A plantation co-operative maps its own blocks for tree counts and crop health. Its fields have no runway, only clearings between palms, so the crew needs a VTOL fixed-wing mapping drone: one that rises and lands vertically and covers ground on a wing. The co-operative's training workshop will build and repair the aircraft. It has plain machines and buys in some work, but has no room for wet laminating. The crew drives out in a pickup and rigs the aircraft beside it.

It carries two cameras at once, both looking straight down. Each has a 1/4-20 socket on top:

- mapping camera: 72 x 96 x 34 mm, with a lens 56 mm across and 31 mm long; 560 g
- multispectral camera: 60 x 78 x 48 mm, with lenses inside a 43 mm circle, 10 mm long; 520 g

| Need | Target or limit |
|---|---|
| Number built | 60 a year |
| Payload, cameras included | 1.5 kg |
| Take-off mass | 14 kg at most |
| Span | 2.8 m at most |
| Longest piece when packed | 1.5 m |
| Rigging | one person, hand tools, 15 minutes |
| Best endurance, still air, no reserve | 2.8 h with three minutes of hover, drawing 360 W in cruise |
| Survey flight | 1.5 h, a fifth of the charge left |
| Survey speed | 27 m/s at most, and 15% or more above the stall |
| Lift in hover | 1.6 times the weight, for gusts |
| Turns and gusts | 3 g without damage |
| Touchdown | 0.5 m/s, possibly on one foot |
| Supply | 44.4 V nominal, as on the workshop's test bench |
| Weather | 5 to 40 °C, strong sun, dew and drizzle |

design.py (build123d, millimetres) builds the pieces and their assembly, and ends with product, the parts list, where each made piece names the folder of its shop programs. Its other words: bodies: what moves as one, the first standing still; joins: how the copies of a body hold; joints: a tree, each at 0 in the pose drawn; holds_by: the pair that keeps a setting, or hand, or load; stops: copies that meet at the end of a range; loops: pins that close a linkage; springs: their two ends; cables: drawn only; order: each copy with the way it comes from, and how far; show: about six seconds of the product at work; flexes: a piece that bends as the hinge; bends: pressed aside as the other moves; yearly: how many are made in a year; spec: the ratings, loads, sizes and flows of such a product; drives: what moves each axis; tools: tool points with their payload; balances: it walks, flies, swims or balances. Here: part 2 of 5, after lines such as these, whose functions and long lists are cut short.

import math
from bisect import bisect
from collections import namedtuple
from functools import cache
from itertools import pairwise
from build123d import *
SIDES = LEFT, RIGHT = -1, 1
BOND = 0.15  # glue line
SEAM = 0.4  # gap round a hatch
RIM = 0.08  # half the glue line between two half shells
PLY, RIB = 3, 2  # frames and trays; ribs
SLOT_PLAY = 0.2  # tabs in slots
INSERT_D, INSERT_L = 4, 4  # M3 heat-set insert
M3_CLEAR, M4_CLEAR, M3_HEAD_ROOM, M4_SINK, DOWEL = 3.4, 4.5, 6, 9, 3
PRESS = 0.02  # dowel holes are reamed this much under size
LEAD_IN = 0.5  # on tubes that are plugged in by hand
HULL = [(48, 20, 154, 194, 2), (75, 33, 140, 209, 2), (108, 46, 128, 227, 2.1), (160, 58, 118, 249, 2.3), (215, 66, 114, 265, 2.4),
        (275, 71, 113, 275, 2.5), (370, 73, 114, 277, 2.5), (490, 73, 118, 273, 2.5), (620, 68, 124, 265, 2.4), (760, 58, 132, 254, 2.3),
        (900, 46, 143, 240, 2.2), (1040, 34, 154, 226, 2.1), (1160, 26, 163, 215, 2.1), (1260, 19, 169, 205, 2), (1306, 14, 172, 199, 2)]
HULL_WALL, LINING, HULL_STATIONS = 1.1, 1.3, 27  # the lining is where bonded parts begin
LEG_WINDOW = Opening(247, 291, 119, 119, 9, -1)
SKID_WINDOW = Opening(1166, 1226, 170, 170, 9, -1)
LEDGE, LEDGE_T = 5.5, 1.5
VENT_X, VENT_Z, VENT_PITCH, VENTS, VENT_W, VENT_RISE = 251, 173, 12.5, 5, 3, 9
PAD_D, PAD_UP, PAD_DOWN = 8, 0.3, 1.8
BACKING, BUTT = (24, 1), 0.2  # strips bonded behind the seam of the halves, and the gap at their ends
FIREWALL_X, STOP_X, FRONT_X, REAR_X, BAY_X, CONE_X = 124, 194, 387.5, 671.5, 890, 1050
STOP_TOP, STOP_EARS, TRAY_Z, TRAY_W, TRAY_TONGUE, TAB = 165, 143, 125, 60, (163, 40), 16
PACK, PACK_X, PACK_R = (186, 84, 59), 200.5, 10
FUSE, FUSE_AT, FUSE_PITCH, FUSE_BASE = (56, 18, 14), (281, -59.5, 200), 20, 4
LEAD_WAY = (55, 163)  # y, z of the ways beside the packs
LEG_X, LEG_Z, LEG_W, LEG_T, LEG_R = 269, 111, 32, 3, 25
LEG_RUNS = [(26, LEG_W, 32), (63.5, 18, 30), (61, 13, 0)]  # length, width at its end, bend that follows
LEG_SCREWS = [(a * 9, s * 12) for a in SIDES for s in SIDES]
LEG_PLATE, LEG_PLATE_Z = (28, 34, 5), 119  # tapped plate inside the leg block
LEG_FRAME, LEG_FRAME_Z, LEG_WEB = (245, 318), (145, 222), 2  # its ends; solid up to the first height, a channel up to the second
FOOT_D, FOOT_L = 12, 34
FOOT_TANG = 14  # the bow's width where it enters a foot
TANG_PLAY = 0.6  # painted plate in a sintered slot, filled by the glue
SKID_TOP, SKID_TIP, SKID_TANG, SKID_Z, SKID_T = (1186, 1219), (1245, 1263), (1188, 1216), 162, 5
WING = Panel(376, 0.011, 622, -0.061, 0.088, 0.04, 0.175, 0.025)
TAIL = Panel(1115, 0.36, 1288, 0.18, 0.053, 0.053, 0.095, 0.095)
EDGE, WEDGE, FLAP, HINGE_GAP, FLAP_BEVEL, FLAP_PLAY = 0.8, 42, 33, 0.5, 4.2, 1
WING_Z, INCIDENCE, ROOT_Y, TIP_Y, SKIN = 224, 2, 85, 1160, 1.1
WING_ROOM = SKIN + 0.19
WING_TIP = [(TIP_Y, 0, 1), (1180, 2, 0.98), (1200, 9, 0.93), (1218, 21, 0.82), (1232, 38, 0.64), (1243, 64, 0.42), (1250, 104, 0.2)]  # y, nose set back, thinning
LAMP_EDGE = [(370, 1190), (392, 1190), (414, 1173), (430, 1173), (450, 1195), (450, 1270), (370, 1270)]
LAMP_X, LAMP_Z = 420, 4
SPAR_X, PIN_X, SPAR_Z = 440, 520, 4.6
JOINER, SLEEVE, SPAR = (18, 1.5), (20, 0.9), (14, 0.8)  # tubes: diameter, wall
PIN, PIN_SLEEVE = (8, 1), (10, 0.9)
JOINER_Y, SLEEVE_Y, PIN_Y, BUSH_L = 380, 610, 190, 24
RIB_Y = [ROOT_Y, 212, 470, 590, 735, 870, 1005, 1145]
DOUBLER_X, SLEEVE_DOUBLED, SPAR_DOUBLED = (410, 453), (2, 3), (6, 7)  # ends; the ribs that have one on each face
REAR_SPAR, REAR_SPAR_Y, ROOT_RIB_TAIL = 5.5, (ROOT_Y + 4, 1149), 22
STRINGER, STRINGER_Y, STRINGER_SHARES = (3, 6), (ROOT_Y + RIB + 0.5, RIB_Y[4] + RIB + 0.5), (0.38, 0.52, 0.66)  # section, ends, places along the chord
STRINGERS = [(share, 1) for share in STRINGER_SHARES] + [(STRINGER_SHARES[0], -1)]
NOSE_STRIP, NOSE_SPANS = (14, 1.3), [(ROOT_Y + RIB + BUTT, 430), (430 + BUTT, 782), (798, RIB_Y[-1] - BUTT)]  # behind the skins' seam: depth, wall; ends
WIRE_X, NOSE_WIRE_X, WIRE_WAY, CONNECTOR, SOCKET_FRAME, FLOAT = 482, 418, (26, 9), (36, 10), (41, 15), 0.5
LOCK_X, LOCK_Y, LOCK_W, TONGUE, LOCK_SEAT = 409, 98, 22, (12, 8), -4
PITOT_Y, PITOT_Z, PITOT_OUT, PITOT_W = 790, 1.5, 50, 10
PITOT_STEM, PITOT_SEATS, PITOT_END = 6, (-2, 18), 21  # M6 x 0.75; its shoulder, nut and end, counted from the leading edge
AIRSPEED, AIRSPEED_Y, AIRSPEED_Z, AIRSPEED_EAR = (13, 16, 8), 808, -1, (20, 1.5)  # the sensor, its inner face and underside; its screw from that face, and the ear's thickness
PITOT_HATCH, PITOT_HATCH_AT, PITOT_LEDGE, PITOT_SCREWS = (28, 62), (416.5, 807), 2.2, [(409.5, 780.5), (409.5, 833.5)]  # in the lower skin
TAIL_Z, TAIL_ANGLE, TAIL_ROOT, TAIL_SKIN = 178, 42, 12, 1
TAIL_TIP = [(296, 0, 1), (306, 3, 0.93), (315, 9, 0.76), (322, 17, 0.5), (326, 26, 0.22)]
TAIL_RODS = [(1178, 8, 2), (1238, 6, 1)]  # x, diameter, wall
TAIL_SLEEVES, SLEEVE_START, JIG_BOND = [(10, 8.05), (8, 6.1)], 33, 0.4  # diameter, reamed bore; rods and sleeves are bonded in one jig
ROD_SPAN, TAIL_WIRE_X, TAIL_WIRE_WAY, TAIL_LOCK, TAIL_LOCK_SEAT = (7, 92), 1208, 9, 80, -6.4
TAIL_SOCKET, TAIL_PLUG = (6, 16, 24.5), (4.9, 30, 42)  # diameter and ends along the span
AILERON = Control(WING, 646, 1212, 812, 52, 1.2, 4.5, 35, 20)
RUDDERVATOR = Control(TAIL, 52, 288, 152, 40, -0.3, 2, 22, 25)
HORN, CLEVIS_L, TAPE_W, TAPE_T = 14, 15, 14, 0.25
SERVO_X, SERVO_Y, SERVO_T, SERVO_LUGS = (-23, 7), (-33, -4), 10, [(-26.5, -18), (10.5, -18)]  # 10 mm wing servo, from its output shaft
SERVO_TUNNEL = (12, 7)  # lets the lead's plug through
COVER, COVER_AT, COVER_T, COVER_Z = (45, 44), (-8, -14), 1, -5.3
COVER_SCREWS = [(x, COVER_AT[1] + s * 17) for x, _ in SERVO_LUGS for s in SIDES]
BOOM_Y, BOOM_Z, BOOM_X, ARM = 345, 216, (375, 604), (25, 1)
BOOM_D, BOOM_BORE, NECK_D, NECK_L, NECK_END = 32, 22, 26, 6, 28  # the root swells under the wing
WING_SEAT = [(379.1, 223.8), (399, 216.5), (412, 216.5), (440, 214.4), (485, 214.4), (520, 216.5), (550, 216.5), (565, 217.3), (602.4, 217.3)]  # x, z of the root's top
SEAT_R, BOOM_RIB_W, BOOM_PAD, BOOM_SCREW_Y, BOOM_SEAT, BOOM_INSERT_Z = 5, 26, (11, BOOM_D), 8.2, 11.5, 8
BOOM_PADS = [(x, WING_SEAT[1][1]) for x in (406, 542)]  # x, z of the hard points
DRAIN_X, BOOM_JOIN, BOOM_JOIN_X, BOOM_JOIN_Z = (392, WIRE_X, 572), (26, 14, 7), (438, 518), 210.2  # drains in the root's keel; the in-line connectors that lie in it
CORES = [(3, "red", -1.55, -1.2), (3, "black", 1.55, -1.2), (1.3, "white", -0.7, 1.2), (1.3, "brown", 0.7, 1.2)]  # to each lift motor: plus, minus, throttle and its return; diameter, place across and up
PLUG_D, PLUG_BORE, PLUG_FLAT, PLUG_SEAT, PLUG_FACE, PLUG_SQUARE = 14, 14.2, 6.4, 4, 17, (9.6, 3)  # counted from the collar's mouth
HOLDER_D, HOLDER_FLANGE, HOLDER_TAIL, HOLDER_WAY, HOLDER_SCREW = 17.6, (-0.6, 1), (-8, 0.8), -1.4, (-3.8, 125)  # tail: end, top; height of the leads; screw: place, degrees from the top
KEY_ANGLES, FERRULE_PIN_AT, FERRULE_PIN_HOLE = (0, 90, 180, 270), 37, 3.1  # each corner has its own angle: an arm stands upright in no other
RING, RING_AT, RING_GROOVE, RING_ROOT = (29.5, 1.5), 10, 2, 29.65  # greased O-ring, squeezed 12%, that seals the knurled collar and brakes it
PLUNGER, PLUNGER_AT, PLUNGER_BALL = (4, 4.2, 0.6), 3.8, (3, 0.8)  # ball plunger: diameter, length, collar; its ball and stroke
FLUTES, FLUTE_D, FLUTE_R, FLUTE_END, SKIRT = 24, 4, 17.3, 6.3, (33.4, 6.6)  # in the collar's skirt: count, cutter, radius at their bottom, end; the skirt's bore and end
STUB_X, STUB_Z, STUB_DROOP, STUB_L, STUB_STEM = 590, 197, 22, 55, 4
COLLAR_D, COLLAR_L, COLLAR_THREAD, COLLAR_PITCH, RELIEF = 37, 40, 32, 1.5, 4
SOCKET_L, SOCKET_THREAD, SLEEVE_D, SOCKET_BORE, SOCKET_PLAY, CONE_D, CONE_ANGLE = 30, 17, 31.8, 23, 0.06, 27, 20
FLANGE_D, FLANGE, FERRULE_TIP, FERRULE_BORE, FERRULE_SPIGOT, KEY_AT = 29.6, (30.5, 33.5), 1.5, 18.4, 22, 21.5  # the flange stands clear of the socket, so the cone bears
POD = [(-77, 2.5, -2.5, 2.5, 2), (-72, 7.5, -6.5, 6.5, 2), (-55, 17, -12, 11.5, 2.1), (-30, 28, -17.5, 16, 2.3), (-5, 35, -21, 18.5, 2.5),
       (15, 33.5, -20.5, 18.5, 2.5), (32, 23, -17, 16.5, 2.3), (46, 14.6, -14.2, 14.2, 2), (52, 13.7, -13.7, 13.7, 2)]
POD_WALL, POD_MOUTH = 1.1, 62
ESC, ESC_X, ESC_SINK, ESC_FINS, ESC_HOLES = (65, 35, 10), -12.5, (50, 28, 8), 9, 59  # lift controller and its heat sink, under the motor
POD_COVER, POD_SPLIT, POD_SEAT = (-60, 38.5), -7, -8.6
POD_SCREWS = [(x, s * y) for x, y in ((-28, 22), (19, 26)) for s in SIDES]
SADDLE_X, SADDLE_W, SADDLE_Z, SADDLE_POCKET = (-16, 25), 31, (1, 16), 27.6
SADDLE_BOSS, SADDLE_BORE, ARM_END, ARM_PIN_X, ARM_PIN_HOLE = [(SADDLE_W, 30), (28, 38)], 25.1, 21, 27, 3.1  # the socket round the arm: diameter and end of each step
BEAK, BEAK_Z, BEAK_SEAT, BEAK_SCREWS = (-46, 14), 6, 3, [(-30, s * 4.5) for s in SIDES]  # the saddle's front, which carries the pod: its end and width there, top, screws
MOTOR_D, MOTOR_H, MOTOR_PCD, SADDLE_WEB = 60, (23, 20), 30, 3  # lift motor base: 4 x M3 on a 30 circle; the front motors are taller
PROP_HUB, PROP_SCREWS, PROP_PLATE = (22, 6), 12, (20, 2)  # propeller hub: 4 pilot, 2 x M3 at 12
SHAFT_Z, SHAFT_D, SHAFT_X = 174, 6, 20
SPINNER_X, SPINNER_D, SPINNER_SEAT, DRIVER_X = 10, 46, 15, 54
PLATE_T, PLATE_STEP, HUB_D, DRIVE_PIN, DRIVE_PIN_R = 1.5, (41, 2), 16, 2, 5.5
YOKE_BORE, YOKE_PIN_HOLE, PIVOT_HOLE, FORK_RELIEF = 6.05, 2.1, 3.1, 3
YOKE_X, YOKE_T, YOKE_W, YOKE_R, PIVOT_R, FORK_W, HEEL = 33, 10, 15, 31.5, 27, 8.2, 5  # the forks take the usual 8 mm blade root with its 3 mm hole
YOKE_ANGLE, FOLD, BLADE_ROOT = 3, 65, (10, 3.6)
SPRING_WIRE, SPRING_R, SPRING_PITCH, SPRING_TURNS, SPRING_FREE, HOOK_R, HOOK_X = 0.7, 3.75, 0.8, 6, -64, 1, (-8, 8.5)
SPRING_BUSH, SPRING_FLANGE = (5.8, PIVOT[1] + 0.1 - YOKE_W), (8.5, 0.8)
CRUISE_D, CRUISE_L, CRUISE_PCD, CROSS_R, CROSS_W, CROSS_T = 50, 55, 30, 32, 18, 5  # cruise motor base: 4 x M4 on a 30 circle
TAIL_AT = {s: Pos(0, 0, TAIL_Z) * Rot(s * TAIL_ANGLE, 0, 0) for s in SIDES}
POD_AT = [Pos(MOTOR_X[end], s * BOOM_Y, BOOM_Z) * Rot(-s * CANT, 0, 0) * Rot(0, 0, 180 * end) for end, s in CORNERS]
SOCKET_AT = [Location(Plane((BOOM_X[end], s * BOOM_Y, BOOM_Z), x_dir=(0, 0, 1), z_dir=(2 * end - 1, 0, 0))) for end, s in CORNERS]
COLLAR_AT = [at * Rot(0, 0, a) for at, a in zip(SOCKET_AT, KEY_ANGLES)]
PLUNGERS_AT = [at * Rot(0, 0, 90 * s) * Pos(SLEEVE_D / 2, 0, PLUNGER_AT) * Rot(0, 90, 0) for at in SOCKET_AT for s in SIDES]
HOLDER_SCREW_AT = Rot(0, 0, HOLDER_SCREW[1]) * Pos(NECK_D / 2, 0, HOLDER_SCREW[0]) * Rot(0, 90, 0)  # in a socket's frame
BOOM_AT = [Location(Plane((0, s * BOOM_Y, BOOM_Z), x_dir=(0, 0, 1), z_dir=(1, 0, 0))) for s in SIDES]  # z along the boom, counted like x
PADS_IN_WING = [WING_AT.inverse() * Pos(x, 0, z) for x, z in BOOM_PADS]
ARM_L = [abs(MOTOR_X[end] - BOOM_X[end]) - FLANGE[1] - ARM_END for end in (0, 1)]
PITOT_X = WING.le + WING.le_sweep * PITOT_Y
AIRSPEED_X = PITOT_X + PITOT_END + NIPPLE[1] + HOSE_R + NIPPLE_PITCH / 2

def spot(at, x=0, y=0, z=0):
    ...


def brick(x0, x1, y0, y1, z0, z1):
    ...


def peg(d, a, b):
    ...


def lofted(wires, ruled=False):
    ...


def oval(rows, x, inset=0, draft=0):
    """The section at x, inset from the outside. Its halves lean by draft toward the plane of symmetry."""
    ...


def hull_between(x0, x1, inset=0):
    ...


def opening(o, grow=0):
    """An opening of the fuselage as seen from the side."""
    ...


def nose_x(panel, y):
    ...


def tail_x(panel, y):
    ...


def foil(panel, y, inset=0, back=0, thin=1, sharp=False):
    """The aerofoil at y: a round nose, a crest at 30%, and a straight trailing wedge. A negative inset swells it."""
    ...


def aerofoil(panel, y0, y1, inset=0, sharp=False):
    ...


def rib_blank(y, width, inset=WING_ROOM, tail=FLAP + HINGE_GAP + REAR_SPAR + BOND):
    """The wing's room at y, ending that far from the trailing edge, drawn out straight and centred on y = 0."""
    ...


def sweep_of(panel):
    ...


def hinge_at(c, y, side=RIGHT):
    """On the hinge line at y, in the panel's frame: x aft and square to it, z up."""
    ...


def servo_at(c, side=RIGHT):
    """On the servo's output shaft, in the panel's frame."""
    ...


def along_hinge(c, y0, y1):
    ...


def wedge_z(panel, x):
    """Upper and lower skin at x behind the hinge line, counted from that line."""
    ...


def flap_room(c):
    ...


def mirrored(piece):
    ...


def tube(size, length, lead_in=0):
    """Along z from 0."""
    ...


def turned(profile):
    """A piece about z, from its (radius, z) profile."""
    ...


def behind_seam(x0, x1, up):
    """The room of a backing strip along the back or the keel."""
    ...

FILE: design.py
# ---------------------------------------------------------------- undercarriage

def plug_for(o):
    """What closes a window of the skin flush."""
    with BuildPart() as plug:
        add(hull_between(o.x0 - 10, o.x1 + 10))
        extrude(opening(o, -0.3), 100, both=True, mode=Mode.INTERSECT)
    return plug.part


def fuse_screws():
    return [Vector(FUSE_AT) + (s * FUSE_PITCH / 2, 0, 0) for s in SIDES]


def make_leg_block():
    """A frame round the packs, which hands the legs' loads to both side walls; its tongues back the keel's seam"""
    (x0, x1), (solid, top) = LEG_FRAME, LEG_FRAME_Z
    with BuildPart() as block:
        add([brick(x0, x1, -80, 80, 100, top), behind_seam(STOP_X + PLY, FRONT_X, -1)])
        add(hull_between(STOP_X, FRONT_X, LINING), mode=Mode.INTERSECT)
        add([hull_between(a, b, LINING + BACKING[1]) for a, b in ((STOP_X, x0), (x1, FRONT_X))], mode=Mode.SUBTRACT)
        add(hull_between(x0 + LEG_WEB, x1 - LEG_WEB, LINING + LEDGE_T) & brick(x0, x1, -80, 80, solid, 300), mode=Mode.SUBTRACT)
        with BuildSketch(Plane.YZ.offset(x0)):  # packs, tray and leads
            with Locations((0, TRAY_Z + PLY - 1)):
                RectangleRounded(PACK[1] + 2, 200, PACK_R + 1, align=(Align.CENTER, Align.MIN))
            with Locations((0, TRAY_Z)):
                Rectangle(TRAY_W + 1, 2 * PLY, align=(Align.CENTER, Align.MIN))
            with Locations(*[(s * (LEAD_WAY[0] - 1), LEAD_WAY[1] + 1) for s in SIDES]):
                SlotOverall(26, 9, rotation=90)
            with Locations((FUSE_AT[1] + FUSE[2] / 2, FUSE_AT[2])):
                SlotOverall(13, 8, rotation=90)
        extrude(amount=x1 - x0, mode=Mode.SUBTRACT)
        with BuildSketch(Plane.XZ):  # behind the vents
            with Locations(((x0 + x1) / 2, VENT_Z + VENT_RISE / 2)):
                RectangleRounded(x1 - x0 - 2 * LEG_WEB - 2, VENT_RISE + 6, 2)
        extrude(amount=80, both=True, mode=Mode.SUBTRACT)
        add([peg(10, (at.X, 0, at.Z), (at.X, 80, at.Z)) for at in fuse_screws()], mode=Mode.SUBTRACT)  # ways for the driver
        for at in fuse_screws():
            add(peg(2 * INSERT_D, at, at - (0, 20, 0)) & hull_between(x0, x1, LINING + LEDGE_T / 2))
            add(peg(INSERT_D, at, at - (0, INSERT_L + 2, 0)), mode=Mode.SUBTRACT)
        add(plug_for(LEG_WINDOW) & brick(0, 400, -29, 29, 0, TRAY_Z))
        with BuildSketch(Plane.XY.offset(LEG_Z)):
            with Locations((LEG_X, 0)):
                RectangleRounded(LEG_W - 2, 44, 3)
        extrude(amount=7)
        with BuildSketch(Plane.XY.offset(LEG_Z)):
            with Locations(*[(LEG_X + x, y) for x, y in LEG_SCREWS]):
                Circle(M4_CLEAR / 2)
        extrude(amount=10, mode=Mode.SUBTRACT)
        with BuildSketch(Plane.XY.offset(LEG_PLATE_Z)):
            with Locations((LEG_X, 0)):
                RectangleRounded(LEG_PLATE[0] + 0.4, LEG_PLATE[1] + 0.4, 5.2)
        extrude(amount=10, mode=Mode.SUBTRACT)
    return block.part


def make_leg_plate():  # the bow's screws pass through the block into it
    with BuildPart() as plate:
        with BuildSketch():
            RectangleRounded(*LEG_PLATE[:2], 5)
            with Locations(*LEG_SCREWS):
                Circle(2, mode=Mode.SUBTRACT)  # M4
        extrude(amount=LEG_PLATE[2])
    return plate.part


def leg_stations():
    """The bow's right half: frames on its underside, with y along it, at the start of each straight and of each bend."""
    at, stations = Pos(0, 0, -LEG_T), []
    for length, _, bend in LEG_RUNS:
        stations.append((at, at := at * Pos(0, length, 0)))
        at = at * Pos(0, 0, -LEG_R) * Rot(-bend, 0, 0) * Pos(0, 0, LEG_R)
    return stations


def make_leg_bow():
    with BuildPart() as bow:
        wide = LEG_W
        for (start, end), (length, narrow, bend) in zip(leg_stations(), LEG_RUNS):
            with BuildSketch(Plane(start)):
                Polygon((-wide / 2, 0), (wide / 2, 0), (narrow / 2, length), (-narrow / 2, length), align=None)
            extrude(amount=LEG_T)
            if bend:
                with BuildSketch(Plane(end * Rot(90, 0, 0))):
                    Rectangle(narrow, LEG_T, align=(Align.CENTER, Align.MIN))
                revolve(axis=Axis(spot(end, z=-LEG_R), (-1, 0, 0)), revolution_arc=bend)
            wide = narrow
        mirror(about=Plane.XZ)
        with Locations(*LEG_SCREWS):
            Cylinder(M4_CLEAR / 2, 20, mode=Mode.SUBTRACT)
    return bow.part


def make_foot():
    tip = leg_stations()[-1][1] * Pos(0, 0, LEG_T / 2)
    axis = Vector(0, tip.position.Y + 1, FOOT_D / 2 - LEG_Z)
    with BuildPart() as foot:
        add(peg(FOOT_D, axis - (FOOT_L / 2, 0, 0), axis + (FOOT_L / 2, 0, 0)))
        fillet(foot.edges().filter_by(GeomType.CIRCLE), 2.5)
        with BuildSketch(Plane(tip)):
            Polygon((-13, 1), (-9, -13), (9, -13), (13, 1), align=None)
        extrude(amount=LEG_T / 2 + 2, both=True)
        wide, thick = (FOOT_TANG + TANG_PLAY) / 2, (LEG_T + TANG_PLAY) / 2
        add(brick(-wide, wide, -20, 0, -thick, thick).moved(tip), mode=Mode.SUBTRACT)
    return foot.part


def tail_way(side, span, aft=0):
    """On the way of a tail servo's lead."""
    return spot(TAIL_AT[side], TAIL_WIRE_X + aft, side * span)


def make_tail_block():  # holds the rods and sockets for both panels, and the tail leg
    (front, *_), (rear, *_) = TAIL_RODS
    with BuildPart() as block:
        add([brick(front - 7, front + 7, -40, 40, 150, 230), brick(rear - 5, rear + 5, -40, 40, 150, 230), brick(front, rear, -5, 5, 150, 194),
             brick(SKID_WINDOW.x0 - 3, rear, -40, 40, 150, SKID_WINDOW.z0 + 3), *[peg(TAIL_SOCKET[0] + 4, tail_way(s, 5), tail_way(s, 40)) for s in SIDES]])
        add(hull_between(1150, 1260, LINING), mode=Mode.INTERSECT)
        add(plug_for(SKID_WINDOW))
        with BuildSketch(Plane.XY.offset(SKID_Z)):
            with Locations((sum(SKID_TOP) / 2, 0)):
                SlotOverall(SKID_TOP[1] - SKID_TOP[0] + 5, 11)
        extrude(amount=8)
        gap = TANG_PLAY / 2
        add(brick(SKID_TANG[0] - gap, SKID_TANG[1] + gap, -SKID_T / 2 - gap, SKID_T / 2 + gap, 150, 200), mode=Mode.SUBTRACT)
        for s in SIDES:
            add([peg(d + JIG_BOND, spot(TAIL_AT[s], x, s * start), spot(TAIL_AT[s], x, s * 50)) for (x, d, _), start in zip(TAIL_RODS, (-4, ROD_SPAN[0]))], mode=Mode.SUBTRACT)
            add(peg(6, (front - 8, s * 6, 204), (front + 8, s * 6, 204)), mode=Mode.SUBTRACT)
            add([peg(TAIL_SOCKET[0] + BOND, tail_way(s, TAIL_SOCKET[1]), tail_way(s, 50)), peg(4.6, tail_way(s, TAIL_SOCKET[1] + 3), tail_way(s, TAIL_SOCKET[1] + 3, -8))], mode=Mode.SUBTRACT)
    return block.part


def make_tail_leg():
    (tip0, tip1), (top0, top1), (tang0, tang1) = SKID_TIP, SKID_TOP, SKID_TANG
    with BuildPart() as leg:
        with BuildSketch(Plane.XZ) as outline:  # with a tang
            Polygon((tip0, 0), (tip1, 0), (top1, SKID_Z), (tang1, SKID_Z), (tang1, SKID_Z + 30), (tang0, SKID_Z + 30), (tang0, SKID_Z), (top0, SKID_Z), align=None)
            fillet(outline.vertices().group_by(Axis.Y)[0], 5)
            chamfer(outline.vertices().group_by(Axis.Y)[-1], 1)
        extrude(amount=SKID_T / 2, both=True)
    return leg.part


# ---------------------------------------------------------------- wing

def cover_outline(grow=0):
    """A servo cover, in the servo's frame."""
    with BuildSketch(Plane.XY.offset(COVER_Z)) as outline:
        with Locations(COVER_AT):
            RectangleRounded(COVER[0] + 2 * grow, COVER[1] + 2 * grow, 3 + grow)
    return outline.sketch


def servo_window():
    """The servo's opening in the lower skin, as seen from above."""
    with BuildSketch() as window:
        with Locations(Pos(*tuple(spot(servo_at(AILERON), *COVER_AT, COVER_Z))[:2]) * Rot(0, 0, -math.degrees(sweep_of(WING)))):
            RectangleRounded(COVER[0] + 1, COVER[1] + 1, 3.5)
    return window.sketch


def pitot_hatch(grow=0):
    with BuildSketch() as hatch:
        with Locations(PITOT_HATCH_AT):
            RectangleRounded(PITOT_HATCH[0] + 2 * grow, PITOT_HATCH[1] + 2 * grow, 4 + grow)
    return hatch.sketch


def lower_openings(pitot):
    """Hard points, cable way, lock screw and hatches in the lower skin"""
    with BuildSketch() as holes:
        with Locations(*[(at.position.X, BOOM_Y) for at in PADS_IN_WING]):
            RectangleRounded(BOOM_PAD[0] + 0.8, BOOM_PAD[1] + 0.8, 3.4)
        with Locations((WIRE_X, BOOM_Y)):
            SlotOverall(*WIRE_WAY)
        with Locations((LOCK_X, LOCK_Y)):
            Circle(4.5)
        add([servo_window(), pitot_hatch()] if pitot else servo_window())
    return holes.sketch


def aileron_notch():
    """What the aileron takes from the skins, as seen from above."""
    at = hinge_at(AILERON, AILERON.y0)
    with BuildSketch() as notch:
        with Locations(Location((at.position.X, at.position.Y), at.orientation.Z) * Pos(-HINGE_GAP, -FLAP_PLAY)):
            RectangleRounded(60, 600, 1.6, align=(Align.MIN, Align.MIN))
    return notch.sketch


def pitot_notch(grow=0):
    with BuildSketch() as notch:
        with Locations((PITOT_X, PITOT_Y)):
            RectangleRounded(16 + 2 * grow, PITOT_W + 2 * grow, 1.6 + grow)
    return notch.sketch


def wing_skin(up, pitot):
    with BuildPart() as skin:
        add(aerofoil(WING, ROOT_Y, TIP_Y) & brick(300, 700, 0, 1300, *sorted((up * RIM, up * 40))))
        add(aerofoil(WING, ROOT_Y - 5, TIP_Y + 5, SKIN, sharp=True), mode=Mode.SUBTRACT)
        extrude(aileron_notch(), 30, both=True, mode=Mode.SUBTRACT)
        if up < 0:
            extrude(lower_openings(pitot), 30, both=True, mode=Mode.SUBTRACT)
        if pitot:
            extrude(pitot_notch(), 30, both=True, mode=Mode.SUBTRACT)
    return skin.part


def make_right_upper_skin():
    return wing_skin(1, True)


def make_right_lower_skin():
    return wing_skin(-1, True)


def make_left_upper_skin():
    return mirrored(wing_skin(1, False))


def make_left_lower_skin():
    return mirrored(wing_skin(-1, False))


@cache
def under_skin(share, y, up):
    """Point and outward normal of the wing's room, at that share of the chord."""
    x = nose_x(WING, y) + share * (tail_x(WING, y) - nose_x(WING, y))
    return max(aerofoil(WING, ROOT_Y, TIP_Y, WING_ROOM).find_intersection_points(Axis((x, y, 0), (0, 0, 1))), key=lambda hit: up * hit[0].Z)


def stringer_at(share, up, side):
    """On the stringer's face against the skin, at its inner end: x along it, z toward the skin."""
    (start, _), (end, _), (_, normal) = [[Vector(v.X, side * v.Y, v.Z) for v in under_skin(share, y, up)] for y in (*STRINGER_Y, sum(STRINGER_Y) / 2)]
    along = (end - start).normalized()
    return Location(Plane(start, x_dir=along, z_dir=normal - along * normal.dot(along)))


def make_stringer():  # of the skins' plastic, so that it grows with them
    with BuildPart() as stringer:
        Box(STRINGER_Y[1] - STRINGER_Y[0], *STRINGER, align=(Align.MIN, Align.CENTER, Align.MAX))
    return stringer.part


def rib_notches(y, play):
    """For the nose strip and the stringers, as seen from the side."""
    with BuildSketch(Plane.XZ) as notches:
        with Locations((nose_x(WING, y) + NOSE_STRIP[0] + 0.4, 0)):
            Rectangle(40, 60, align=(Align.MAX, Align.CENTER))
        for share, up in STRINGERS * (y < STRINGER_Y[1]):
            point, normal = under_skin(share, y, up)
            with Locations((point.X, point.Z)):
                Rectangle(2 * STRINGER[1] + play, STRINGER[0] + play, rotation=math.degrees(math.atan2(normal.Z, normal.X)))
    return notches.sketch


def nose_strip(k):
    (y0, y1), (depth, wall) = NOSE_SPANS[k], NOSE_STRIP
    with BuildPart() as strip:
        add(rib_blank(y1, y1 - y0) & brick(0, nose_x(WING, y1) + depth, -200, 200, -20, 20))
        add(rib_blank(y1, y1 - y0 + 2, WING_ROOM + wall), mode=Mode.SUBTRACT)
    return strip.part


def make_inner_nose_strip():
    return nose_strip(0)


def make_middle_nose_strip():
    return nose_strip(1)


def make_outer_nose_strip():
    return nose_strip(2)


def rib(k, inset=WING_ROOM):  # the spar slides in it as the skins grow and shrink
    y = RIB_Y[k]
    with BuildPart() as piece:
        add(rib_blank(y + RIB, RIB, inset, ROOT_RIB_TAIL) if k == 0 else rib_blank(y + RIB, RIB, inset))
        with BuildSketch(Plane.XZ):
            with Locations((SPAR_X, SPAR_Z)):
                Circle(((SLEEVE if y < SLEEVE_Y else SPAR)[0] + SLOT_PLAY) / 2)
            if y < BOOM_Y:
                with Locations((PIN_X, SPAR_Z)):
                    Circle((PIN_SLEEVE[0] + SLOT_PLAY) / 2)
            if k == 0:
                with Locations((WIRE_X, SPAR_Z)):
                    Rectangle(CONNECTOR[0] + BOND, CONNECTOR[1] + BOND)
                with Locations((LOCK_X, SPAR_Z - 1)):
                    Rectangle(TONGUE[0] + 1, TONGUE[1] + 1)
            else:
                with Locations((NOSE_WIRE_X - 2, SPAR_Z - 1)):
                    SlotOverall(18, 8)
                for a, b in pairwise(STRINGER_SHARES[:2] if y < BOOM_Y else STRINGER_SHARES):
                    low, high = (under_skin((a + b) / 2, y, up)[0] for up in SIDES)
                    with Locations((low.X, (low.Z + high.Z) / 2)):
                        SlotOverall((b - a) * (tail_x(WING, y) - nose_x(WING, y)) - 8, high.Z - low.Z - 9)
        extrude(amount=RIB, both=True, mode=Mode.SUBTRACT)
        if 0 < k < len(RIB_Y) - 1:
            extrude(rib_notches(y + RIB / 2, 0.5), RIB, both=True, mode=Mode.SUBTRACT)
    return piece.part


def make_root_rib():
    return rib(0)


def make_rib_a():
    return rib(1)


def make_rib_b():
    return rib(2)


def make_rib_c():
    return rib(3)


def make_rib_d():
    return rib(4)


def make_rib_e():
    return rib(5)


def make_rib_f():
    return rib(6)


def make_tip_rib():
    return rib(7)


def doubler(k):
    """Bonded to both faces of a rib, it bridges the spar's hole and trebles the seat of the spar"""
    with BuildPart() as piece:
        add(rib(k, WING_ROOM + BOND) & brick(*DOUBLER_X, -RIB, RIB, -30, 30))
    return piece.part


def make_sleeve_doubler():
    return doubler(SLEEVE_DOUBLED[-1])


def make_spar_doubler():
    return doubler(SPAR_DOUBLED[-1])


def make_boom_rib():
    with BuildPart() as piece:
        add(rib_blank(BOOM_Y + BOOM_RIB_W / 2, BOOM_RIB_W))
        for at in PADS_IN_WING:
            with BuildSketch(Plane(at)):
                RectangleRounded(*BOOM_PAD, 3)
            extrude(amount=5)
            for d, z in ((M3_CLEAR, 0), (INSERT_D, BOOM_INSERT_Z - INSERT_L), (M3_HEAD_ROOM, BOOM_INSERT_Z)):  # the inserts go in from above, so the screws draw them into their seats
                add([peg(d, spot(at, 0, s * BOOM_SCREW_Y, z), spot(at, 0, s * BOOM_SCREW_Y, 40)) for s in SIDES], mode=Mode.SUBTRACT)
        with BuildSketch(Plane.XZ):
            with Locations((SPAR_X, SPAR_Z)):
                Circle((SLEEVE[0] + BOND) / 2)
            with Locations((WIRE_X - 1, SPAR_Z - 1)):
                SlotOverall(WIRE_WAY[0], 14)
            with Locations((PIN_X - 9, SPAR_Z), (NOSE_WIRE_X + 1, SPAR_Z)):
                Circle(6)
        extrude(amount=BOOM_RIB_W, both=True, mode=Mode.SUBTRACT)
        extrude(rib_notches(BOOM_Y, 1.6), BOOM_RIB_W, both=True, mode=Mode.SUBTRACT)
        with BuildSketch():
            with Locations((WIRE_X, 0)):
                SlotOverall(*WIRE_WAY)
        extrude(amount=-20, mode=Mode.SUBTRACT)
    return piece.part


def make_lock_block():
    with BuildPart() as block:
        add(rib_blank(LOCK_Y + LOCK_W / 2, LOCK_W) & brick(LOCK_X - 9, LOCK_X + 9, -20, 20, -20, 20))
        with Locations((LOCK_X, 0, SPAR_Z - 1 + 0.2)):
            Box(TONGUE[0] + 0.8, LOCK_W, TONGUE[1] + 0.4, mode=Mode.SUBTRACT)
        add([peg(M4_CLEAR, (LOCK_X, 0, -20), (LOCK_X, 0, 0)), peg(8, (LOCK_X, 0, -20), (LOCK_X, 0, LOCK_SEAT))], mode=Mode.SUBTRACT)
    return block.part


def make_spar_sleeve():
    return tube(SLEEVE, SLEEVE_Y - ROOT_Y)


def make_outer_spar():
    return tube(SPAR, RIB_Y[-1] + RIB + 3 - JOINER_Y - 0.5)


def make_pin_sleeve():
    return tube(PIN_SLEEVE, RIB_Y[1] + RIB + 2 - ROOT_Y)


def bush_profile():
    inner, outer = SPAR[0] / 2 + 0.05, SLEEVE[0] / 2 - SLEEVE[1] - 0.05
    return [(inner, 0), (outer - 0.5, 0), (outer, 0.5), (outer, BUSH_L - 0.5), (outer - 0.5, BUSH_L), (inner, BUSH_L)]


def make_spar_bush():  # the inner one stops the joiner
    return turned(bush_profile())


def rear_spar_section():
    front, back = -HINGE_GAP - REAR_SPAR, -HINGE_GAP
    return [(x, wedge_z(WING, x)[k] + (2 * k - 1) * (SKIN + BOND)) for x, k in ((front, 1), (back, 1), (back, 0), (front, 0))]


def flap_section(c):
    chord = FLAP * math.cos(sweep_of(c.panel))
    return [(x, wedge_z(c.panel, x)[k]) for x, k in ((HINGE_GAP + FLAP_BEVEL, 1), (chord, 1), (chord, 0), (HINGE_GAP, 0))]


def strip(section, length):
    """Along y, centred."""
    with BuildPart() as piece:
        with BuildSketch(Plane.XZ):
            Polygon(*section, align=None)
        extrude(amount=length / 2, both=True)
    return piece.part


def make_rear_spar():
    return strip(rear_spar_section(), along_hinge(AILERON, *REAR_SPAR_Y))


def make_aileron():
    return strip(flap_section(AILERON), along_hinge(AILERON, AILERON.y0, AILERON.y1))


def make_ruddervator():
    return strip(flap_section(RUDDERVATOR), along_hinge(RUDDERVATOR, RUDDERVATOR.y0, RUDDERVATOR.y1))


def tape_span(c):
    return c.y0 + 2, min(c.y1, TIP_Y) - 2


def hinge_tape(c):
    with BuildPart() as tape:
        with BuildSketch():
            Rectangle(TAPE_W, along_hinge(c, *tape_span(c)))
        extrude(amount=TAPE_T)
    return tape.part


def make_aileron_hinge():
    return hinge_tape(AILERON)


def make_ruddervator_hinge():
    return hinge_tape(RUDDERVATOR)


def horn(c):
    x0, x1 = HINGE_GAP + FLAP_BEVEL + 0.8, 22
    z0, z1 = (wedge_z(c.panel, x)[1] - 0.05 for x in (x0, x1))
    with BuildPart() as piece:
        with BuildSketch(Plane.XZ):
            Polygon((x0, z0 - 1.2), (x1, z1 - 1.2), (x1, z1), (x0, z0), align=None)
        extrude(amount=6, both=True)
        with BuildSketch(Plane.XZ):
            Polygon((-1, 2.4 - HORN), (1, -2.4 - HORN), (x1 - 1, z1 - 1), (x0 + 0.5, z0 - 1), align=None)
            with Locations((0, -HORN)):
                Circle(2.7)
                Circle(1.1, mode=Mode.SUBTRACT)
        extrude(amount=1, both=True)
    return piece.part


def make_aileron_horn():
    return horn(AILERON)


def make_ruddervator_horn():
    return horn(RUDDERVATOR)


def servo_bay():
    """The room of a servo, its screws, lead and cover, in the servo's frame."""
    (x0, x1), (y0, _) = SERVO_X, SERVO_Y
    with BuildPart() as bay:
        extrude(cover_outline(0.3), -6)
        add(brick(x0 - 0.25, x1 + 0.25, y0 - 0.5, 4.5, COVER_Z, SERVO_T / 2 + 0.2))
        for x, y in SERVO_LUGS:
            add([brick(x - 4.2, x + 4.2, y - 4.2, y + 4.2, COVER_Z, 1), peg(1.7, (x, y, 0), (x, y, 6))])
        add([peg(1.7, (x, y, COVER_Z), (x, y, 1.2)) for x, y in COVER_SCREWS])
        add([brick(x0, x0 + SERVO_TUNNEL[0], y0 - 9, y0, -SERVO_TUNNEL[1] / 2, SERVO_TUNNEL[1] / 2), brick(x0, x0 + SERVO_TUNNEL[0], y0 - 2.5, y0, COVER_Z, 0)])
    return bay.part


def servo_block(c):
    (x, y), (w, h) = COVER_AT, COVER
    return brick(x - w / 2 - 1.5, x + w / 2 + 1.5, y - h / 2 - 1.5, y + h / 2 + 1.5, -20, 20).moved(servo_at(c))


def make_right_servo_frame():
    with BuildPart() as frame:
        add(servo_block(AILERON) & aerofoil(WING, 700, 900, WING_ROOM))
        add(extrude(cover_outline(-0.1), 3, mode=Mode.PRIVATE).moved(servo_at(AILERON)))
        add(servo_bay().moved(servo_at(AILERON)), mode=Mode.SUBTRACT)
    return frame.part


def make_left_servo_frame():
    return mirrored(make_right_servo_frame())


def make_servo_cover():
    with BuildPart() as cover:
        with BuildSketch():
            with Locations(COVER_AT):
                RectangleRounded(*COVER, 3)
            SlotOverall(15, 3.4, mode=Mode.SUBTRACT)
            with Locations(*COVER_SCREWS):
                Circle(1.25, mode=Mode.SUBTRACT)
        extrude(amount=COVER_T / 2, both=True)
    return cover.part


@cache
def tip_shell():
    with BuildPart() as tip:
        add(lofted([foil(WING, y + BOND * (y == TIP_Y), 0, back, thin) for y, back, thin in WING_TIP]))
        room = lofted([foil(WING, y + 2 * (y == TIP_Y), 1.1, back + 1, thin) for y, back, thin in WING_TIP[:4]])
        add(room & brick(0, tail_x(WING, AILERON.y1) - FLAP - 3, 0, 1300, -20, 20), mode=Mode.SUBTRACT)
    return tip.part


def lamp_outline(grow=0):
    with BuildSketch() as outline:
        Polygon(*LAMP_EDGE, align=None)
        if grow:
            offset(amount=grow, kind=Kind.INTERSECTION)
    return outline.sketch


def make_right_tip():
    start = RIB_Y[-1] + RIB + 4
    with BuildPart() as tip:
        add(tip_shell())
        add(rib_blank(TIP_Y, TIP_Y + 1 - start).translate((0, (TIP_Y + 1 + start) / 2, 0)))  # spigot
        add((rib_blank(TIP_Y, 20, WING_ROOM + 1.2) & brick(0, 505, -20, 20, -20, 20)).translate((0, TIP_Y - 10, 0)), mode=Mode.SUBTRACT)
        add([flap_room(AILERON), peg(5.1, (LAMP_X, TIP_Y - 1, LAMP_Z), (LAMP_X, TIP_Y + 3, LAMP_Z))], mode=Mode.SUBTRACT)
        extrude(lamp_outline(), 30, both=True, mode=Mode.SUBTRACT)
    return tip.part


def make_left_tip():
    return mirrored(make_right_tip())


def make_right_lamp_cover():
    with BuildPart() as cover:
        add(tip_shell())
        extrude(lamp_outline(-0.1), 30, both=True, mode=Mode.INTERSECT)
    return cover.part


def make_left_lamp_cover():
    return mirrored(make_right_lamp_cover())


def round_pitot(inset=0):
    return aerofoil(WING, PITOT_Y - 60, PITOT_Y + 80, inset)


@cache
def pitot_studs():
    """On the lower skin, with z along its normal."""
    hits = [min(round_pitot().find_intersection_points(Axis((x, y, 0), (0, 0, 1))), key=lambda hit: hit[0].Z) for x, y in PITOT_SCREWS]
    return [Location(Plane(point, z_dir=normal)) for point, normal in hits]

def make_pitot_mount():
    """The probe's bush, with a rimmed ledge for the hatch and a shelf for the sensor"""
    (front, back), screw = [PITOT_X + x for x in PITOT_SEATS], (AIRSPEED_X, AIRSPEED_Y + AIRSPEED_EAR[0])
    shelf, end = AIRSPEED_Z + AIRSPEED[2], PITOT_HATCH_AT[1] + PITOT_HATCH[1] / 2
    with BuildPart() as inside:
        extrude(pitot_hatch(PITOT_LEDGE) - pitot_hatch(-1), -20)
        add(round_pitot(WING_ROOM + LEDGE_T), mode=Mode.SUBTRACT)
        extrude(pitot_hatch(PITOT_LEDGE) - pitot_hatch(PITOT_LEDGE - LEDGE_T), -20)
        add([brick(PITOT_X, back, NOSE_SPANS[1][1] + 1, NOSE_SPANS[2][0] - 1, -20, 20), brick(screw[0] - 5, screw[0] + 5, end - 1, end + 2, -20, shelf),
             brick(screw[0] - 5, screw[0] + 5, screw[1] - 8, end + 2, shelf, shelf + 5)])
        add([brick(x - 4.5, x + 4.5, *sorted((y - 4 * s, y + 6 * s)), -20, 1) for (x, y), s in zip(PITOT_SCREWS, SIDES)])
        add(round_pitot(WING_ROOM), mode=Mode.INTERSECT)
    with BuildPart() as mount:
        add(round_pitot())
        extrude(pitot_notch(-0.2), 20, both=True, mode=Mode.INTERSECT)
        add([inside.part, peg(PITOT_STEM + 2.4, (front, PITOT_Y, PITOT_Z), (PITOT_X + 7.5, PITOT_Y, PITOT_Z))])
        add([peg(d, (x0, PITOT_Y, PITOT_Z), (x1, PITOT_Y, PITOT_Z)) for d, x0, x1 in ((PITOT_STEM + 0.2, front, back), (10, back, back + 4))], mode=Mode.SUBTRACT)
        add([peg(d, spot(at, z=z), spot(at)) for at in pitot_studs() for d, z in ((6.6, -PAD_DOWN), (1.7, -10))] + [peg(1.7, (*screw, 0), (*screw, 20))], mode=Mode.SUBTRACT)
    return mount.part


def make_pitot_cover():  # opens on the probe's nut, the hoses and the sensor
    with BuildPart() as cover:
        extrude(pitot_hatch(-SEAM), -20)
        add(round_pitot(), mode=Mode.INTERSECT)
        add(round_pitot(SKIN), mode=Mode.SUBTRACT)
        add([peg(6, spot(at, z=-PAD_DOWN), spot(at, z=PAD_UP)) for at in pitot_studs()])
        add([peg(2.4, spot(at, z=-3), spot(at, z=1)) for at in pitot_studs()], mode=Mode.SUBTRACT)
        add(peg(2, (AIRSPEED_X + 4, PITOT_Y, 0), (AIRSPEED_X + 4, PITOT_Y, -20)), mode=Mode.SUBTRACT)  # drain
    return cover.part


# ---------------------------------------------------------------- tail

def make_right_tail_panel():
    top = TAIL_TIP[0][0]
    web = [(TAIL_RODS[0][0], ROD_SPAN[1]), (nose_x(TAIL, top) + 38, top)]
    with BuildPart() as room:  # two cells each side of a spar web, parted by a middle rib
        add(aerofoil(TAIL, 44, top, TAIL_SKIN))
        add([brick(-HINGE_GAP - 2, 80, -40, 300, -30, 20).moved(hinge_at(RUDDERVATOR, RUDDERVATOR.y0)), servo_block(RUDDERVATOR), brick(1100, 1400, 215, 216, -20, 20)], mode=Mode.SUBTRACT)
        add([brick(x - d / 2 - 1.6, x + d / 2 + 1.6, 0, ROD_SPAN[1] + 3, -20, 20) for (x, *_), (d, _) in zip(TAIL_RODS, TAIL_SLEEVES)], mode=Mode.SUBTRACT)
        with BuildSketch():
            Polygon((web[0][0] - 2.5, web[0][1]), (web[0][0] + 2.5, web[0][1]), (web[1][0] + 0.6, top + 1), (web[1][0] - 0.6, top + 1), align=None)
        extrude(amount=20, both=True, mode=Mode.SUBTRACT)
    with BuildPart() as panel:
        add([aerofoil(TAIL, TAIL_ROOT, top), lofted([foil(TAIL, y, 0, back, thin) for y, back, thin in TAIL_TIP])])
        add(room.part, mode=Mode.SUBTRACT)
        add([flap_room(RUDDERVATOR), servo_bay().moved(servo_at(RUDDERVATOR))], mode=Mode.SUBTRACT)
        add([peg(d + JIG_BOND, (x, 0, 0), (x, ROD_SPAN[1] + 1, 0)) for (x, *_), (d, _) in zip(TAIL_RODS, TAIL_SLEEVES)], mode=Mode.SUBTRACT)
        add([peg(d, (TAIL_RODS[0][0], TAIL_LOCK, z), (TAIL_RODS[0][0], TAIL_LOCK, -20)) for d, z in ((M3_CLEAR, 0), (M3_HEAD_ROOM + 0.4, TAIL_LOCK_SEAT))], mode=Mode.SUBTRACT)  # lock screw
        add([peg(d, (x, 0, 0), (x, 50, 0)) for x, d in ((1155, 5), (TAIL_WIRE_X, TAIL_WIRE_WAY), (1252, 5))] + [peg(6, (x, 210, 0), (x, 220, 0)) for x in (1211, 1246)], mode=Mode.SUBTRACT)  # lead and powder ways
        add([hull_between(1100, HULL[-1][0] - 1, -BOND).moved(TAIL_AT[RIGHT].inverse())], mode=Mode.SUBTRACT)
    return panel.part


def make_left_tail_panel():
    return mirrored(make_right_tail_panel())


def make_front_tail_rod():
    """Along z from the plane of symmetry, with y toward the panel's underside. The two mitres meet, and so turn the tapped holes the right way"""
    with BuildPart() as rod:
        with Locations((0, 0, -10)):
            add(tube(TAIL_RODS[0][1:], ROD_SPAN[1] + 10, LEAD_IN))
        split(bisect_by=Plane(Pos(0, 0, BOND) * Rot(-TAIL_ANGLE, 0, 0)))
        add(peg(3, (0, -10, TAIL_LOCK), (0, 10, TAIL_LOCK)), mode=Mode.SUBTRACT)  # M3
    return rod.part


def make_rear_tail_rod():
    return tube(TAIL_RODS[1][1:], ROD_SPAN[1] - ROD_SPAN[0], LEAD_IN)


def tail_sleeve(k):
    d, bore = TAIL_SLEEVES[k]
    with BuildPart() as sleeve:
        add(tube((d, (d - bore) / 2), ROD_SPAN[1] - SLEEVE_START))
        if k == 0:
            add(peg(M3_CLEAR, (0, 0, TAIL_LOCK - SLEEVE_START), (0, d, TAIL_LOCK - SLEEVE_START)), mode=Mode.SUBTRACT)
    return sleeve.part


def make_front_tail_sleeve():
    return tail_sleeve(0)


def make_rear_tail_sleeve():
    return tail_sleeve(1)


# ---------------------------------------------------------------- booms

def on_cone(z=None, r=None):
    """Radius and place of a point of the seat's cone."""
    slope = math.tan(math.radians(CONE_ANGLE))
    return (r, SOCKET_L - (CONE_D / 2 - r) / slope) if r else (CONE_D / 2 + (z - SOCKET_L) * slope, z)


def socket_profile():
    """One end of a boom root, from the swell round to the bore, counted from the collar's mouth."""
    crest, ring = COLLAR_THREAD / 2, (RING_AT - RING_GROOVE / 2, RING_AT + RING_GROOVE / 2)
    sleeve, relief = SLEEVE_D / 2, crest - 1.2
    outside = [(BOOM_D / 2, -NECK_END), (NECK_D / 2, -NECK_L), (NECK_D / 2, 0), (sleeve, 0), (sleeve, ring[0]), (RING_ROOT / 2, ring[0]), (RING_ROOT / 2, ring[1]), (sleeve, ring[1]),
               (sleeve, SOCKET_THREAD - RELIEF), (relief, SOCKET_THREAD - RELIEF), (relief, SOCKET_THREAD), (crest, SOCKET_THREAD), (crest, SOCKET_L - 1), (crest - 1, SOCKET_L)]
    inside = [on_cone(SOCKET_L), on_cone(r=SOCKET_BORE / 2), (SOCKET_BORE / 2, HOLDER_FLANGE[0]), (BOOM_BORE / 2, HOLDER_FLANGE[0])]
    return outside + inside


def key_slot(corner):
    """For the arm's key, in the boom root's frame."""
    start = KEY_AT - 1
    with BuildSketch(Plane.YZ) as slot:
        with Locations((0, (start + SOCKET_L + 3) / 2)):
            SlotCenterToCenter(SOCKET_L + 3 - start, DOWEL + 0.1, rotation=90)
    return slot.sketch.moved(BOOM_AT[corner % 2].inverse() * COLLAR_AT[corner])


def socket_drillings(k):
    """Place and size of the holes for the plungers and the holders' screws, in the boom root's frame."""
    holes = [(at, PLUNGER[0] - PRESS) for corner in (k, k + 2) for at in PLUNGERS_AT[2 * corner:2 * corner + 2]] + [(SOCKET_AT[corner] * HOLDER_SCREW_AT, 2.4) for corner in (k, k + 2)]
    return [(BOOM_AT[k].inverse() * at, d) for at, d in holes]


def boom_screws():
    return [(x, s * BOOM_SCREW_Y) for x, _ in BOOM_PADS for s in SIDES]


def boom_root(k):
    """About z, with x upward: one tube from collar to collar, M32 x 1.5 at both ends, cut away on top to fit under the wing"""
    top, seat = BOOM_D, BOOM_PADS[0][1] - BOOM_SEAT - BOOM_Z
    with BuildPart() as boom:
        add(turned([(r, BOOM_X[0] - z) for r, z in reversed(socket_profile())] + [(r, BOOM_X[1] + z) for r, z in socket_profile()]))
        with BuildSketch(Plane.XZ) as wing:
            Polygon((top, WING_SEAT[-1][0]), *[(z - BOOM_Z, x) for x, z in reversed(WING_SEAT)], (top, WING_SEAT[0][0]), align=None)
            fillet(wing.vertices().filter_by(lambda v: v.X < top and v.Y < BOOM_PADS[0][0]), SEAT_R)
        extrude(amount=BOOM_D, both=True, mode=Mode.SUBTRACT)
        for corner in (k, k + 2):
            extrude(key_slot(corner), top, mode=Mode.SUBTRACT)
        for x, y in boom_screws():
            add([peg(M3_CLEAR, (top, y, x), (-top, y, x)), peg(M3_HEAD_ROOM, (seat, y, x), (-top, y, x))], mode=Mode.SUBTRACT)
        add([peg(STUB_STEM + 0.1, (0, 0, x), (-top, 0, x)) for x in (*DRAIN_X, STUB_X)], mode=Mode.SUBTRACT)
        add([peg(d, spot(at, z=1), spot(at, z=-7)) for at, d in socket_drillings(k)], mode=Mode.SUBTRACT)
    return boom.part


def make_left_boom_root():
    return boom_root(0)


def make_right_boom_root():
    return boom_root(1)


def make_socket_holder():
    """With x upward. Its flange shuts the root's mouth, and the leads are potted in it; its square pocket takes the socket at the angle of the corner's key"""
    (z0, z1), (end, top), (side, deep) = HOLDER_FLANGE, HOLDER_TAIL, PLUG_SQUARE
    tail, flange, nose = (BOOM_BORE - BOND) / 2, (SOCKET_BORE - BOND) / 2, HOLDER_D / 2
    with BuildPart() as holder:
        with BuildSketch(Plane.XY.offset(end)):
            Circle(tail)
            Circle(6, mode=Mode.SUBTRACT)
            with Locations((top, 0)):
                Rectangle(BOOM_D, BOOM_D, align=(Align.MIN, Align.CENTER), mode=Mode.SUBTRACT)
        extrude(amount=z0 - end)
        add(turned([(0, z0), (flange, z0), (flange, z1), (nose, z1), (nose, PLUG_FACE - 0.8), (nose - 0.6, PLUG_FACE), (PLUG_BORE / 2, PLUG_FACE), (PLUG_BORE / 2, PLUG_SEAT + deep), (0, PLUG_SEAT + deep)]))
        with BuildSketch(Plane.XY.offset(PLUG_SEAT)):
            Rectangle(side + 0.2, side + 0.2)
        extrude(amount=deep, mode=Mode.SUBTRACT)
        with BuildSketch(Plane.XY.offset(z0)):
            for d, _, y, up in CORES[1::2]:
                with Locations((HOLDER_WAY + up, 0)):
                    SlotOverall(2 * y + d + 0.6, d + 0.6, rotation=90)
        extrude(amount=PLUG_SEAT - z0, mode=Mode.SUBTRACT)
        add(peg(1.7, spot(HOLDER_SCREW_AT), spot(HOLDER_SCREW_AT, z=-9)), mode=Mode.SUBTRACT)
    return holder.part


def ferrule_profile():
    """The collar draws its cone home, and its tip lies in the socket's far end: the two take the arm's moment as a couple."""
    nose, spigot, bore, mouth = (SOCKET_BORE - SOCKET_PLAY) / 2, ARM[0] / 2 - ARM[1] - 0.05, PLUG_BORE / 2, FERRULE_BORE / 2
    (z1, z2), z0, z3, step = FLANGE, FERRULE_TIP, FLANGE[1] + FERRULE_SPIGOT, PLUG_FACE + 0.5
    return [(bore, step), (mouth, step), (mouth, z0 + 0.5), (mouth + 0.5, z0), (nose - 0.8, z0), (nose, z0 + 0.8), on_cone(r=nose), on_cone(z1), (FLANGE_D / 2, z1), (FLANGE_D / 2, z2),
            (spigot, z2), (spigot, z3 - 0.5), (spigot - 0.5, z3), (spigot - 1.5, z3), (spigot - 1.5, z2 - 1), (bore, z2 - 4)]


def make_arm_ferrule():
    with BuildPart() as ferrule:
        add(turned(ferrule_profile()))
        add([peg(DOWEL - PRESS, (0, 0, z), (20, 0, z)) for z in (KEY_AT, FERRULE_PIN_AT)], mode=Mode.SUBTRACT)
    return ferrule.part


def collar_profile():
    out, thread, seat, neck, skirt = COLLAR_D / 2, COLLAR_THREAD / 2, FLANGE[1], ARM[0] / 2 + 0.25, SKIRT[0] / 2
    return [(thread + 0.15, SKIRT[1] + 1.2), (skirt, SKIRT[1]), (skirt, 1.8), (FLUTE_R + 0.1, 0.6), (out - 0.5, 0.6), (out, 1.1), (out, COLLAR_L - 3), (out - 3, COLLAR_L), (neck, COLLAR_L), (neck, seat),
            (thread + 0.2, seat), (thread + 0.2, seat - RELIEF), (thread, seat - RELIEF), (thread, SOCKET_THREAD - 1), (thread + 0.15, SOCKET_THREAD - 1)]


def flutes():
    return PolarLocations(FLUTE_R - FLUTE_D / 2, FLUTES)


def make_collar():
    with BuildPart() as collar:
        add(turned(collar_profile()))
        with BuildSketch():  # the root's two plungers click into these and keep the collar from unscrewing
            with flutes():
                Circle(FLUTE_D / 2)
        extrude(amount=FLUTE_END, mode=Mode.SUBTRACT)
    return collar.part


def ferrule_pin_at(corner):
    """On the arm's axis, with x along the pin that sets the motor's lean, in the arm's frame."""
    return POD_AT[corner].inverse() * COLLAR_AT[corner] * Pos(0, 0, FERRULE_PIN_AT)


def arm(corner):
    """Along x from the motor's end. The holes for the motor's pin and the ferrule's are drilled in one jig"""
    with BuildPart() as piece:
        with BuildSketch(Plane.YZ.offset(ARM_END)):
            Circle(ARM[0] / 2)
            Circle(ARM[0] / 2 - ARM[1], mode=Mode.SUBTRACT)
        extrude(amount=ARM_L[corner // 2])
        add([peg(ARM_PIN_HOLE, (ARM_PIN_X, 0, 0), (ARM_PIN_X, 0, -20)), peg(FERRULE_PIN_HOLE, spot(ferrule_pin_at(corner)), spot(ferrule_pin_at(corner), 20))], mode=Mode.SUBTRACT)
    return piece.part


def make_front_left_arm():
    return arm(0)


def make_front_right_arm():
    return arm(1)


def make_rear_left_arm():
    return arm(2)


def make_rear_right_arm():
    return arm(3)


@cache
def pod_shell():
    x0, x1 = POD[0][0], POD[-1][0]
    with BuildPart() as pod:
        add(lofted([oval(POD, x) for x in (x0, -74, -68, -58, -45, -30, -15, 0, 14, 26, 36, 44, x1)]))
        add(lofted([oval(POD, x, POD_WALL) for x in (-68, -58, -45, -30, -15, 0, 14, 26, 36, 41)]), mode=Mode.SUBTRACT)
        add([peg(ARM[0] + BOND, (30, 0, 0), (x1, 0, 0)), peg(POD_MOUTH, (0, 0, 4), (0, 0, 30))], mode=Mode.SUBTRACT)
    return pod.part


@cache
def within_pod():
    return lofted([oval(POD, x, POD_WALL / 2) for x in (-58, -45, -30, -15, 0, 14, 26, 36)])


def make_pod():
    """Its nose is screwed to the saddle's beak and its neck bonded to the arm, so the sides beside the motor only fair it."""
    seat = BEAK_SCREWS[0][0]
    with BuildPart() as pod:
        add(pod_shell())
        add(brick(POD_COVER[0] - BUTT, POD_COVER[1] + BUTT, -40, 40, -30, POD_SPLIT + 0.1), mode=Mode.SUBTRACT)
        add(brick(seat - 9, seat + 6, -8.5, 8.5, BEAK_Z, 30) & within_pod())  # seat on the beak
        add([peg(INSERT_D, (x, y, BEAK_Z), (x, y, BEAK_Z + INSERT_L + 2.5)) for x, y in BEAK_SCREWS], mode=Mode.SUBTRACT)
        for x, y in POD_SCREWS:  # lugs for the cover
            add(brick(x - 3, x + 3, *sorted((y - math.copysign(3, y), y * 2)), POD_SPLIT + 0.1, POD_SPLIT + 6) & within_pod())
            add(peg(1.7, (x, y, POD_SPLIT), (x, y, POD_SPLIT + 6)), mode=Mode.SUBTRACT)
    return pod.part


def make_pod_cover():  # opens on the controller and its plugs
    with BuildPart() as cover:
        add(pod_shell() & brick(*POD_COVER, -40, 40, -30, POD_SPLIT))
        for x, y in POD_SCREWS:
            add(peg(7, (x, y, -30), (x, y, POD_SPLIT + 0.1)) & within_pod())
            add([peg(2.4, (x, y, -30), (x, y, 0)), peg(4.8, (x, y, -30), (x, y, POD_SEAT))], mode=Mode.SUBTRACT)
        with BuildSketch():  # the controller's fins stand in the open air, and the pod drains round them
            with Locations((ESC_X, 0)):
                RectangleRounded(ESC_SINK[0] + 2, ESC_SINK[1] + 2, 2)
        extrude(amount=-30, mode=Mode.SUBTRACT)
    return cover.part


def motor_screws():
    return [(MOTOR_PCD / 2 * math.cos(a), MOTOR_PCD / 2 * math.sin(a)) for a in (math.radians(45 + 90 * k) for k in range(4))]


def controller_screws():
    return [(ESC_X + s * ESC_HOLES / 2, 0) for s in SIDES]


def saddle_plan(end=SADDLE_X[1]):
    half = [(BEAK[0], BEAK[1] / 2), (SADDLE_X[0], SADDLE_W / 2), (end, SADDLE_W / 2)]
    with BuildSketch() as plan:
        Polygon(*[(x, -y) for x, y in half], *reversed(half), align=None)
    return plan.sketch


def saddle_end():
    """The saddle where its socket begins, drawn in y and z."""
    with BuildSketch(Plane.YZ) as section:
        Circle(SADDLE_W / 2)
        Rectangle(SADDLE_W, SADDLE_Z[1], align=(Align.CENTER, Align.MIN))
    return section.sketch


def saddle_pocket():
    with BuildSketch() as pocket:
        RectangleRounded(SADDLE_POCKET, SADDLE_POCKET, M3_HEAD_ROOM / 2 + 0.2)
    return pocket.sketch


def make_motor_saddle():
    """The motor stands on it, the controller lies against its underside, and the arm is bonded and pinned in its socket"""
    (low, top), start, (boss, end) = SADDLE_Z, ARM_END + 0.5, SADDLE_BOSS[-1]
    with BuildPart() as saddle:
        extrude(Pos(0, 0, low) * saddle_plan(), top - low)
        add(brick(BEAK[0], SADDLE_X[0], -SADDLE_W, SADDLE_W, BEAK_Z, top), mode=Mode.SUBTRACT)
        extrude(Pos(start, 0, 0) * saddle_end(), SADDLE_X[1] - start, dir=(1, 0, 0))
        add([peg(d, (start, 0, 0), (x, 0, 0)) for d, x in SADDLE_BOSS])
        extrude(saddle_pocket(), top - SADDLE_WEB, mode=Mode.SUBTRACT)
        with Locations(Plane.YZ.offset(end)):
            CounterSinkHole(SADDLE_BORE / 2, SADDLE_BORE / 2 + 0.4, end - ARM_END, 90)
        with Locations(Plane.XY.offset(top)):
            with Locations(*motor_screws(), *BEAK_SCREWS):
                Hole(M3_CLEAR / 2)
            with Locations(*controller_screws()):
                Hole(1.5)  # M3
        add([*[peg(M3_HEAD_ROOM, (x, y, 0), (x, y, BEAK_SEAT)) for x, y in BEAK_SCREWS], peg(DOWEL - PRESS, (ARM_PIN_X, 0, 0), (ARM_PIN_X, 0, -boss))], mode=Mode.SUBTRACT)
    return saddle.part


def make_propeller_plate():
    with BuildPart() as plate:
        with BuildSketch():
            Circle(PROP_PLATE[0] / 2)
            Circle(2.1, mode=Mode.SUBTRACT)
            with PolarLocations(PROP_SCREWS / 2, 2, 90):
                Circle(1.6, mode=Mode.SUBTRACT)
        extrude(amount=PROP_PLATE[1])
    return plate.part


# ---------------------------------------------------------------- cruise drive, all about z

def make_motor_cross():
    with BuildPart() as cross:
        with BuildSketch():
            for a in (0, 90):
                RectangleRounded(2 * CROSS_R + 10, CROSS_W, 5, rotation=a)
            Circle(CRUISE_PCD / 2 + 7)
            Circle(6, mode=Mode.SUBTRACT)
            with PolarLocations(CROSS_R, 4):
                Circle(M3_CLEAR / 2, mode=Mode.SUBTRACT)
        extrude(amount=CROSS_T)
        with Locations(Plane.XY.offset(CROSS_T)), PolarLocations(CRUISE_PCD / 2, 4):
            CounterSinkHole(M4_CLEAR / 2, M4_SINK / 2, counter_sink_angle=90)
    return cross.part


def backplate_profile():
    bore, front, step = SHAFT_D / 2 + 0.01, YOKE_X + YOKE_T / 2, DRIVER_X - PLATE_T
    return [(bore, front), (HUB_D / 2 - 0.5, front), (HUB_D / 2, front + 0.5), (HUB_D / 2, step - PLATE_STEP[1]), (PLATE_STEP[0] / 2 - 0.4, step - PLATE_STEP[1]),
            (PLATE_STEP[0] / 2, step - PLATE_STEP[1] + 0.4), (PLATE_STEP[0] / 2, step), (SPINNER_D / 2, step), (SPINNER_D / 2, DRIVER_X), (bore, DRIVER_X)]


def make_backplate():
    with BuildPart() as plate:
        add(turned(backplate_profile()))
        add(peg(DRIVE_PIN - PRESS, (DRIVE_PIN_R, 0, 30), (DRIVE_PIN_R, 0, 60)), mode=Mode.SUBTRACT)
    return plate.part


FORK_CORNERS = [(a * (PIVOT_R - HEEL + 0.5), b * (FORK_W / 2 - 0.5)) for a in SIDES for b in SIDES]


def yoke_outline():
    with BuildSketch() as outline:
        RectangleRounded(2 * YOKE_R, YOKE_W, 1)
        with Locations(*[(s * (PIVOT_R - HEEL + 10), 0) for s in SIDES]):
            RectangleRounded(20, FORK_W, 2.05, mode=Mode.SUBTRACT)
    return outline.sketch


def make_yoke():
    with BuildPart() as yoke:
        extrude(yoke_outline(), YOKE_T / 2, both=True)
        Hole(YOKE_BORE / 2)
        with Locations((DRIVE_PIN_R, 0)):
            Hole(YOKE_PIN_HOLE / 2)
        with Locations(*FORK_CORNERS):
            Hole(FORK_RELIEF / 2)
        add([peg(PIVOT_HOLE, (s * PIVOT_R, -10, 0), (s * PIVOT_R, 10, 0)) for s in SIDES], mode=Mode.SUBTRACT)
    return yoke.part


def make_spring_bush():
    (d, length), (flange, thick) = SPRING_BUSH, SPRING_FLANGE
    return turned([(PIVOT_HOLE / 2, 0), (d / 2, 0), (d / 2, length - thick), (flange / 2, length - thick), (flange / 2, length), (PIVOT_HOLE / 2, length)])


def spring_layout():
    """About the pivot, with the blade folded: the corners from the hook on the yoke to the coil, the coil's start and wrap in degrees, and the corners on to the hook on the blade."""
    yoke = Vector(HOOK_X[0], 0, -(YOKE_T + SPRING_WIRE) / 2)
    blade = spot(Rot(0, -FOLD, 0), HOOK_X[1], 0, -BLADE_ROOT[1] - SPRING_WIRE / 2)
    start, end = (math.degrees(math.atan2(hook.Z, hook.X) + s * math.acos(SPRING_R / hook.length)) for hook, s in zip((yoke, blade), SIDES))
    wrap, near = (start - end) % 360 + 360 * SPRING_TURNS, -YOKE_W / 2 - 1
    far = near - wrap / 360 * SPRING_PITCH
    return ([yoke + Vector(0, 3 - YOKE_W / 2, 0), yoke + Vector(0, far, 0), spot(Rot(0, -start, 0), SPRING_R, far)], start, wrap,
            [spot(Rot(0, -end, 0), SPRING_R, near), blade + Vector(0, near, 0), blade + Vector(0, -1, 0)])
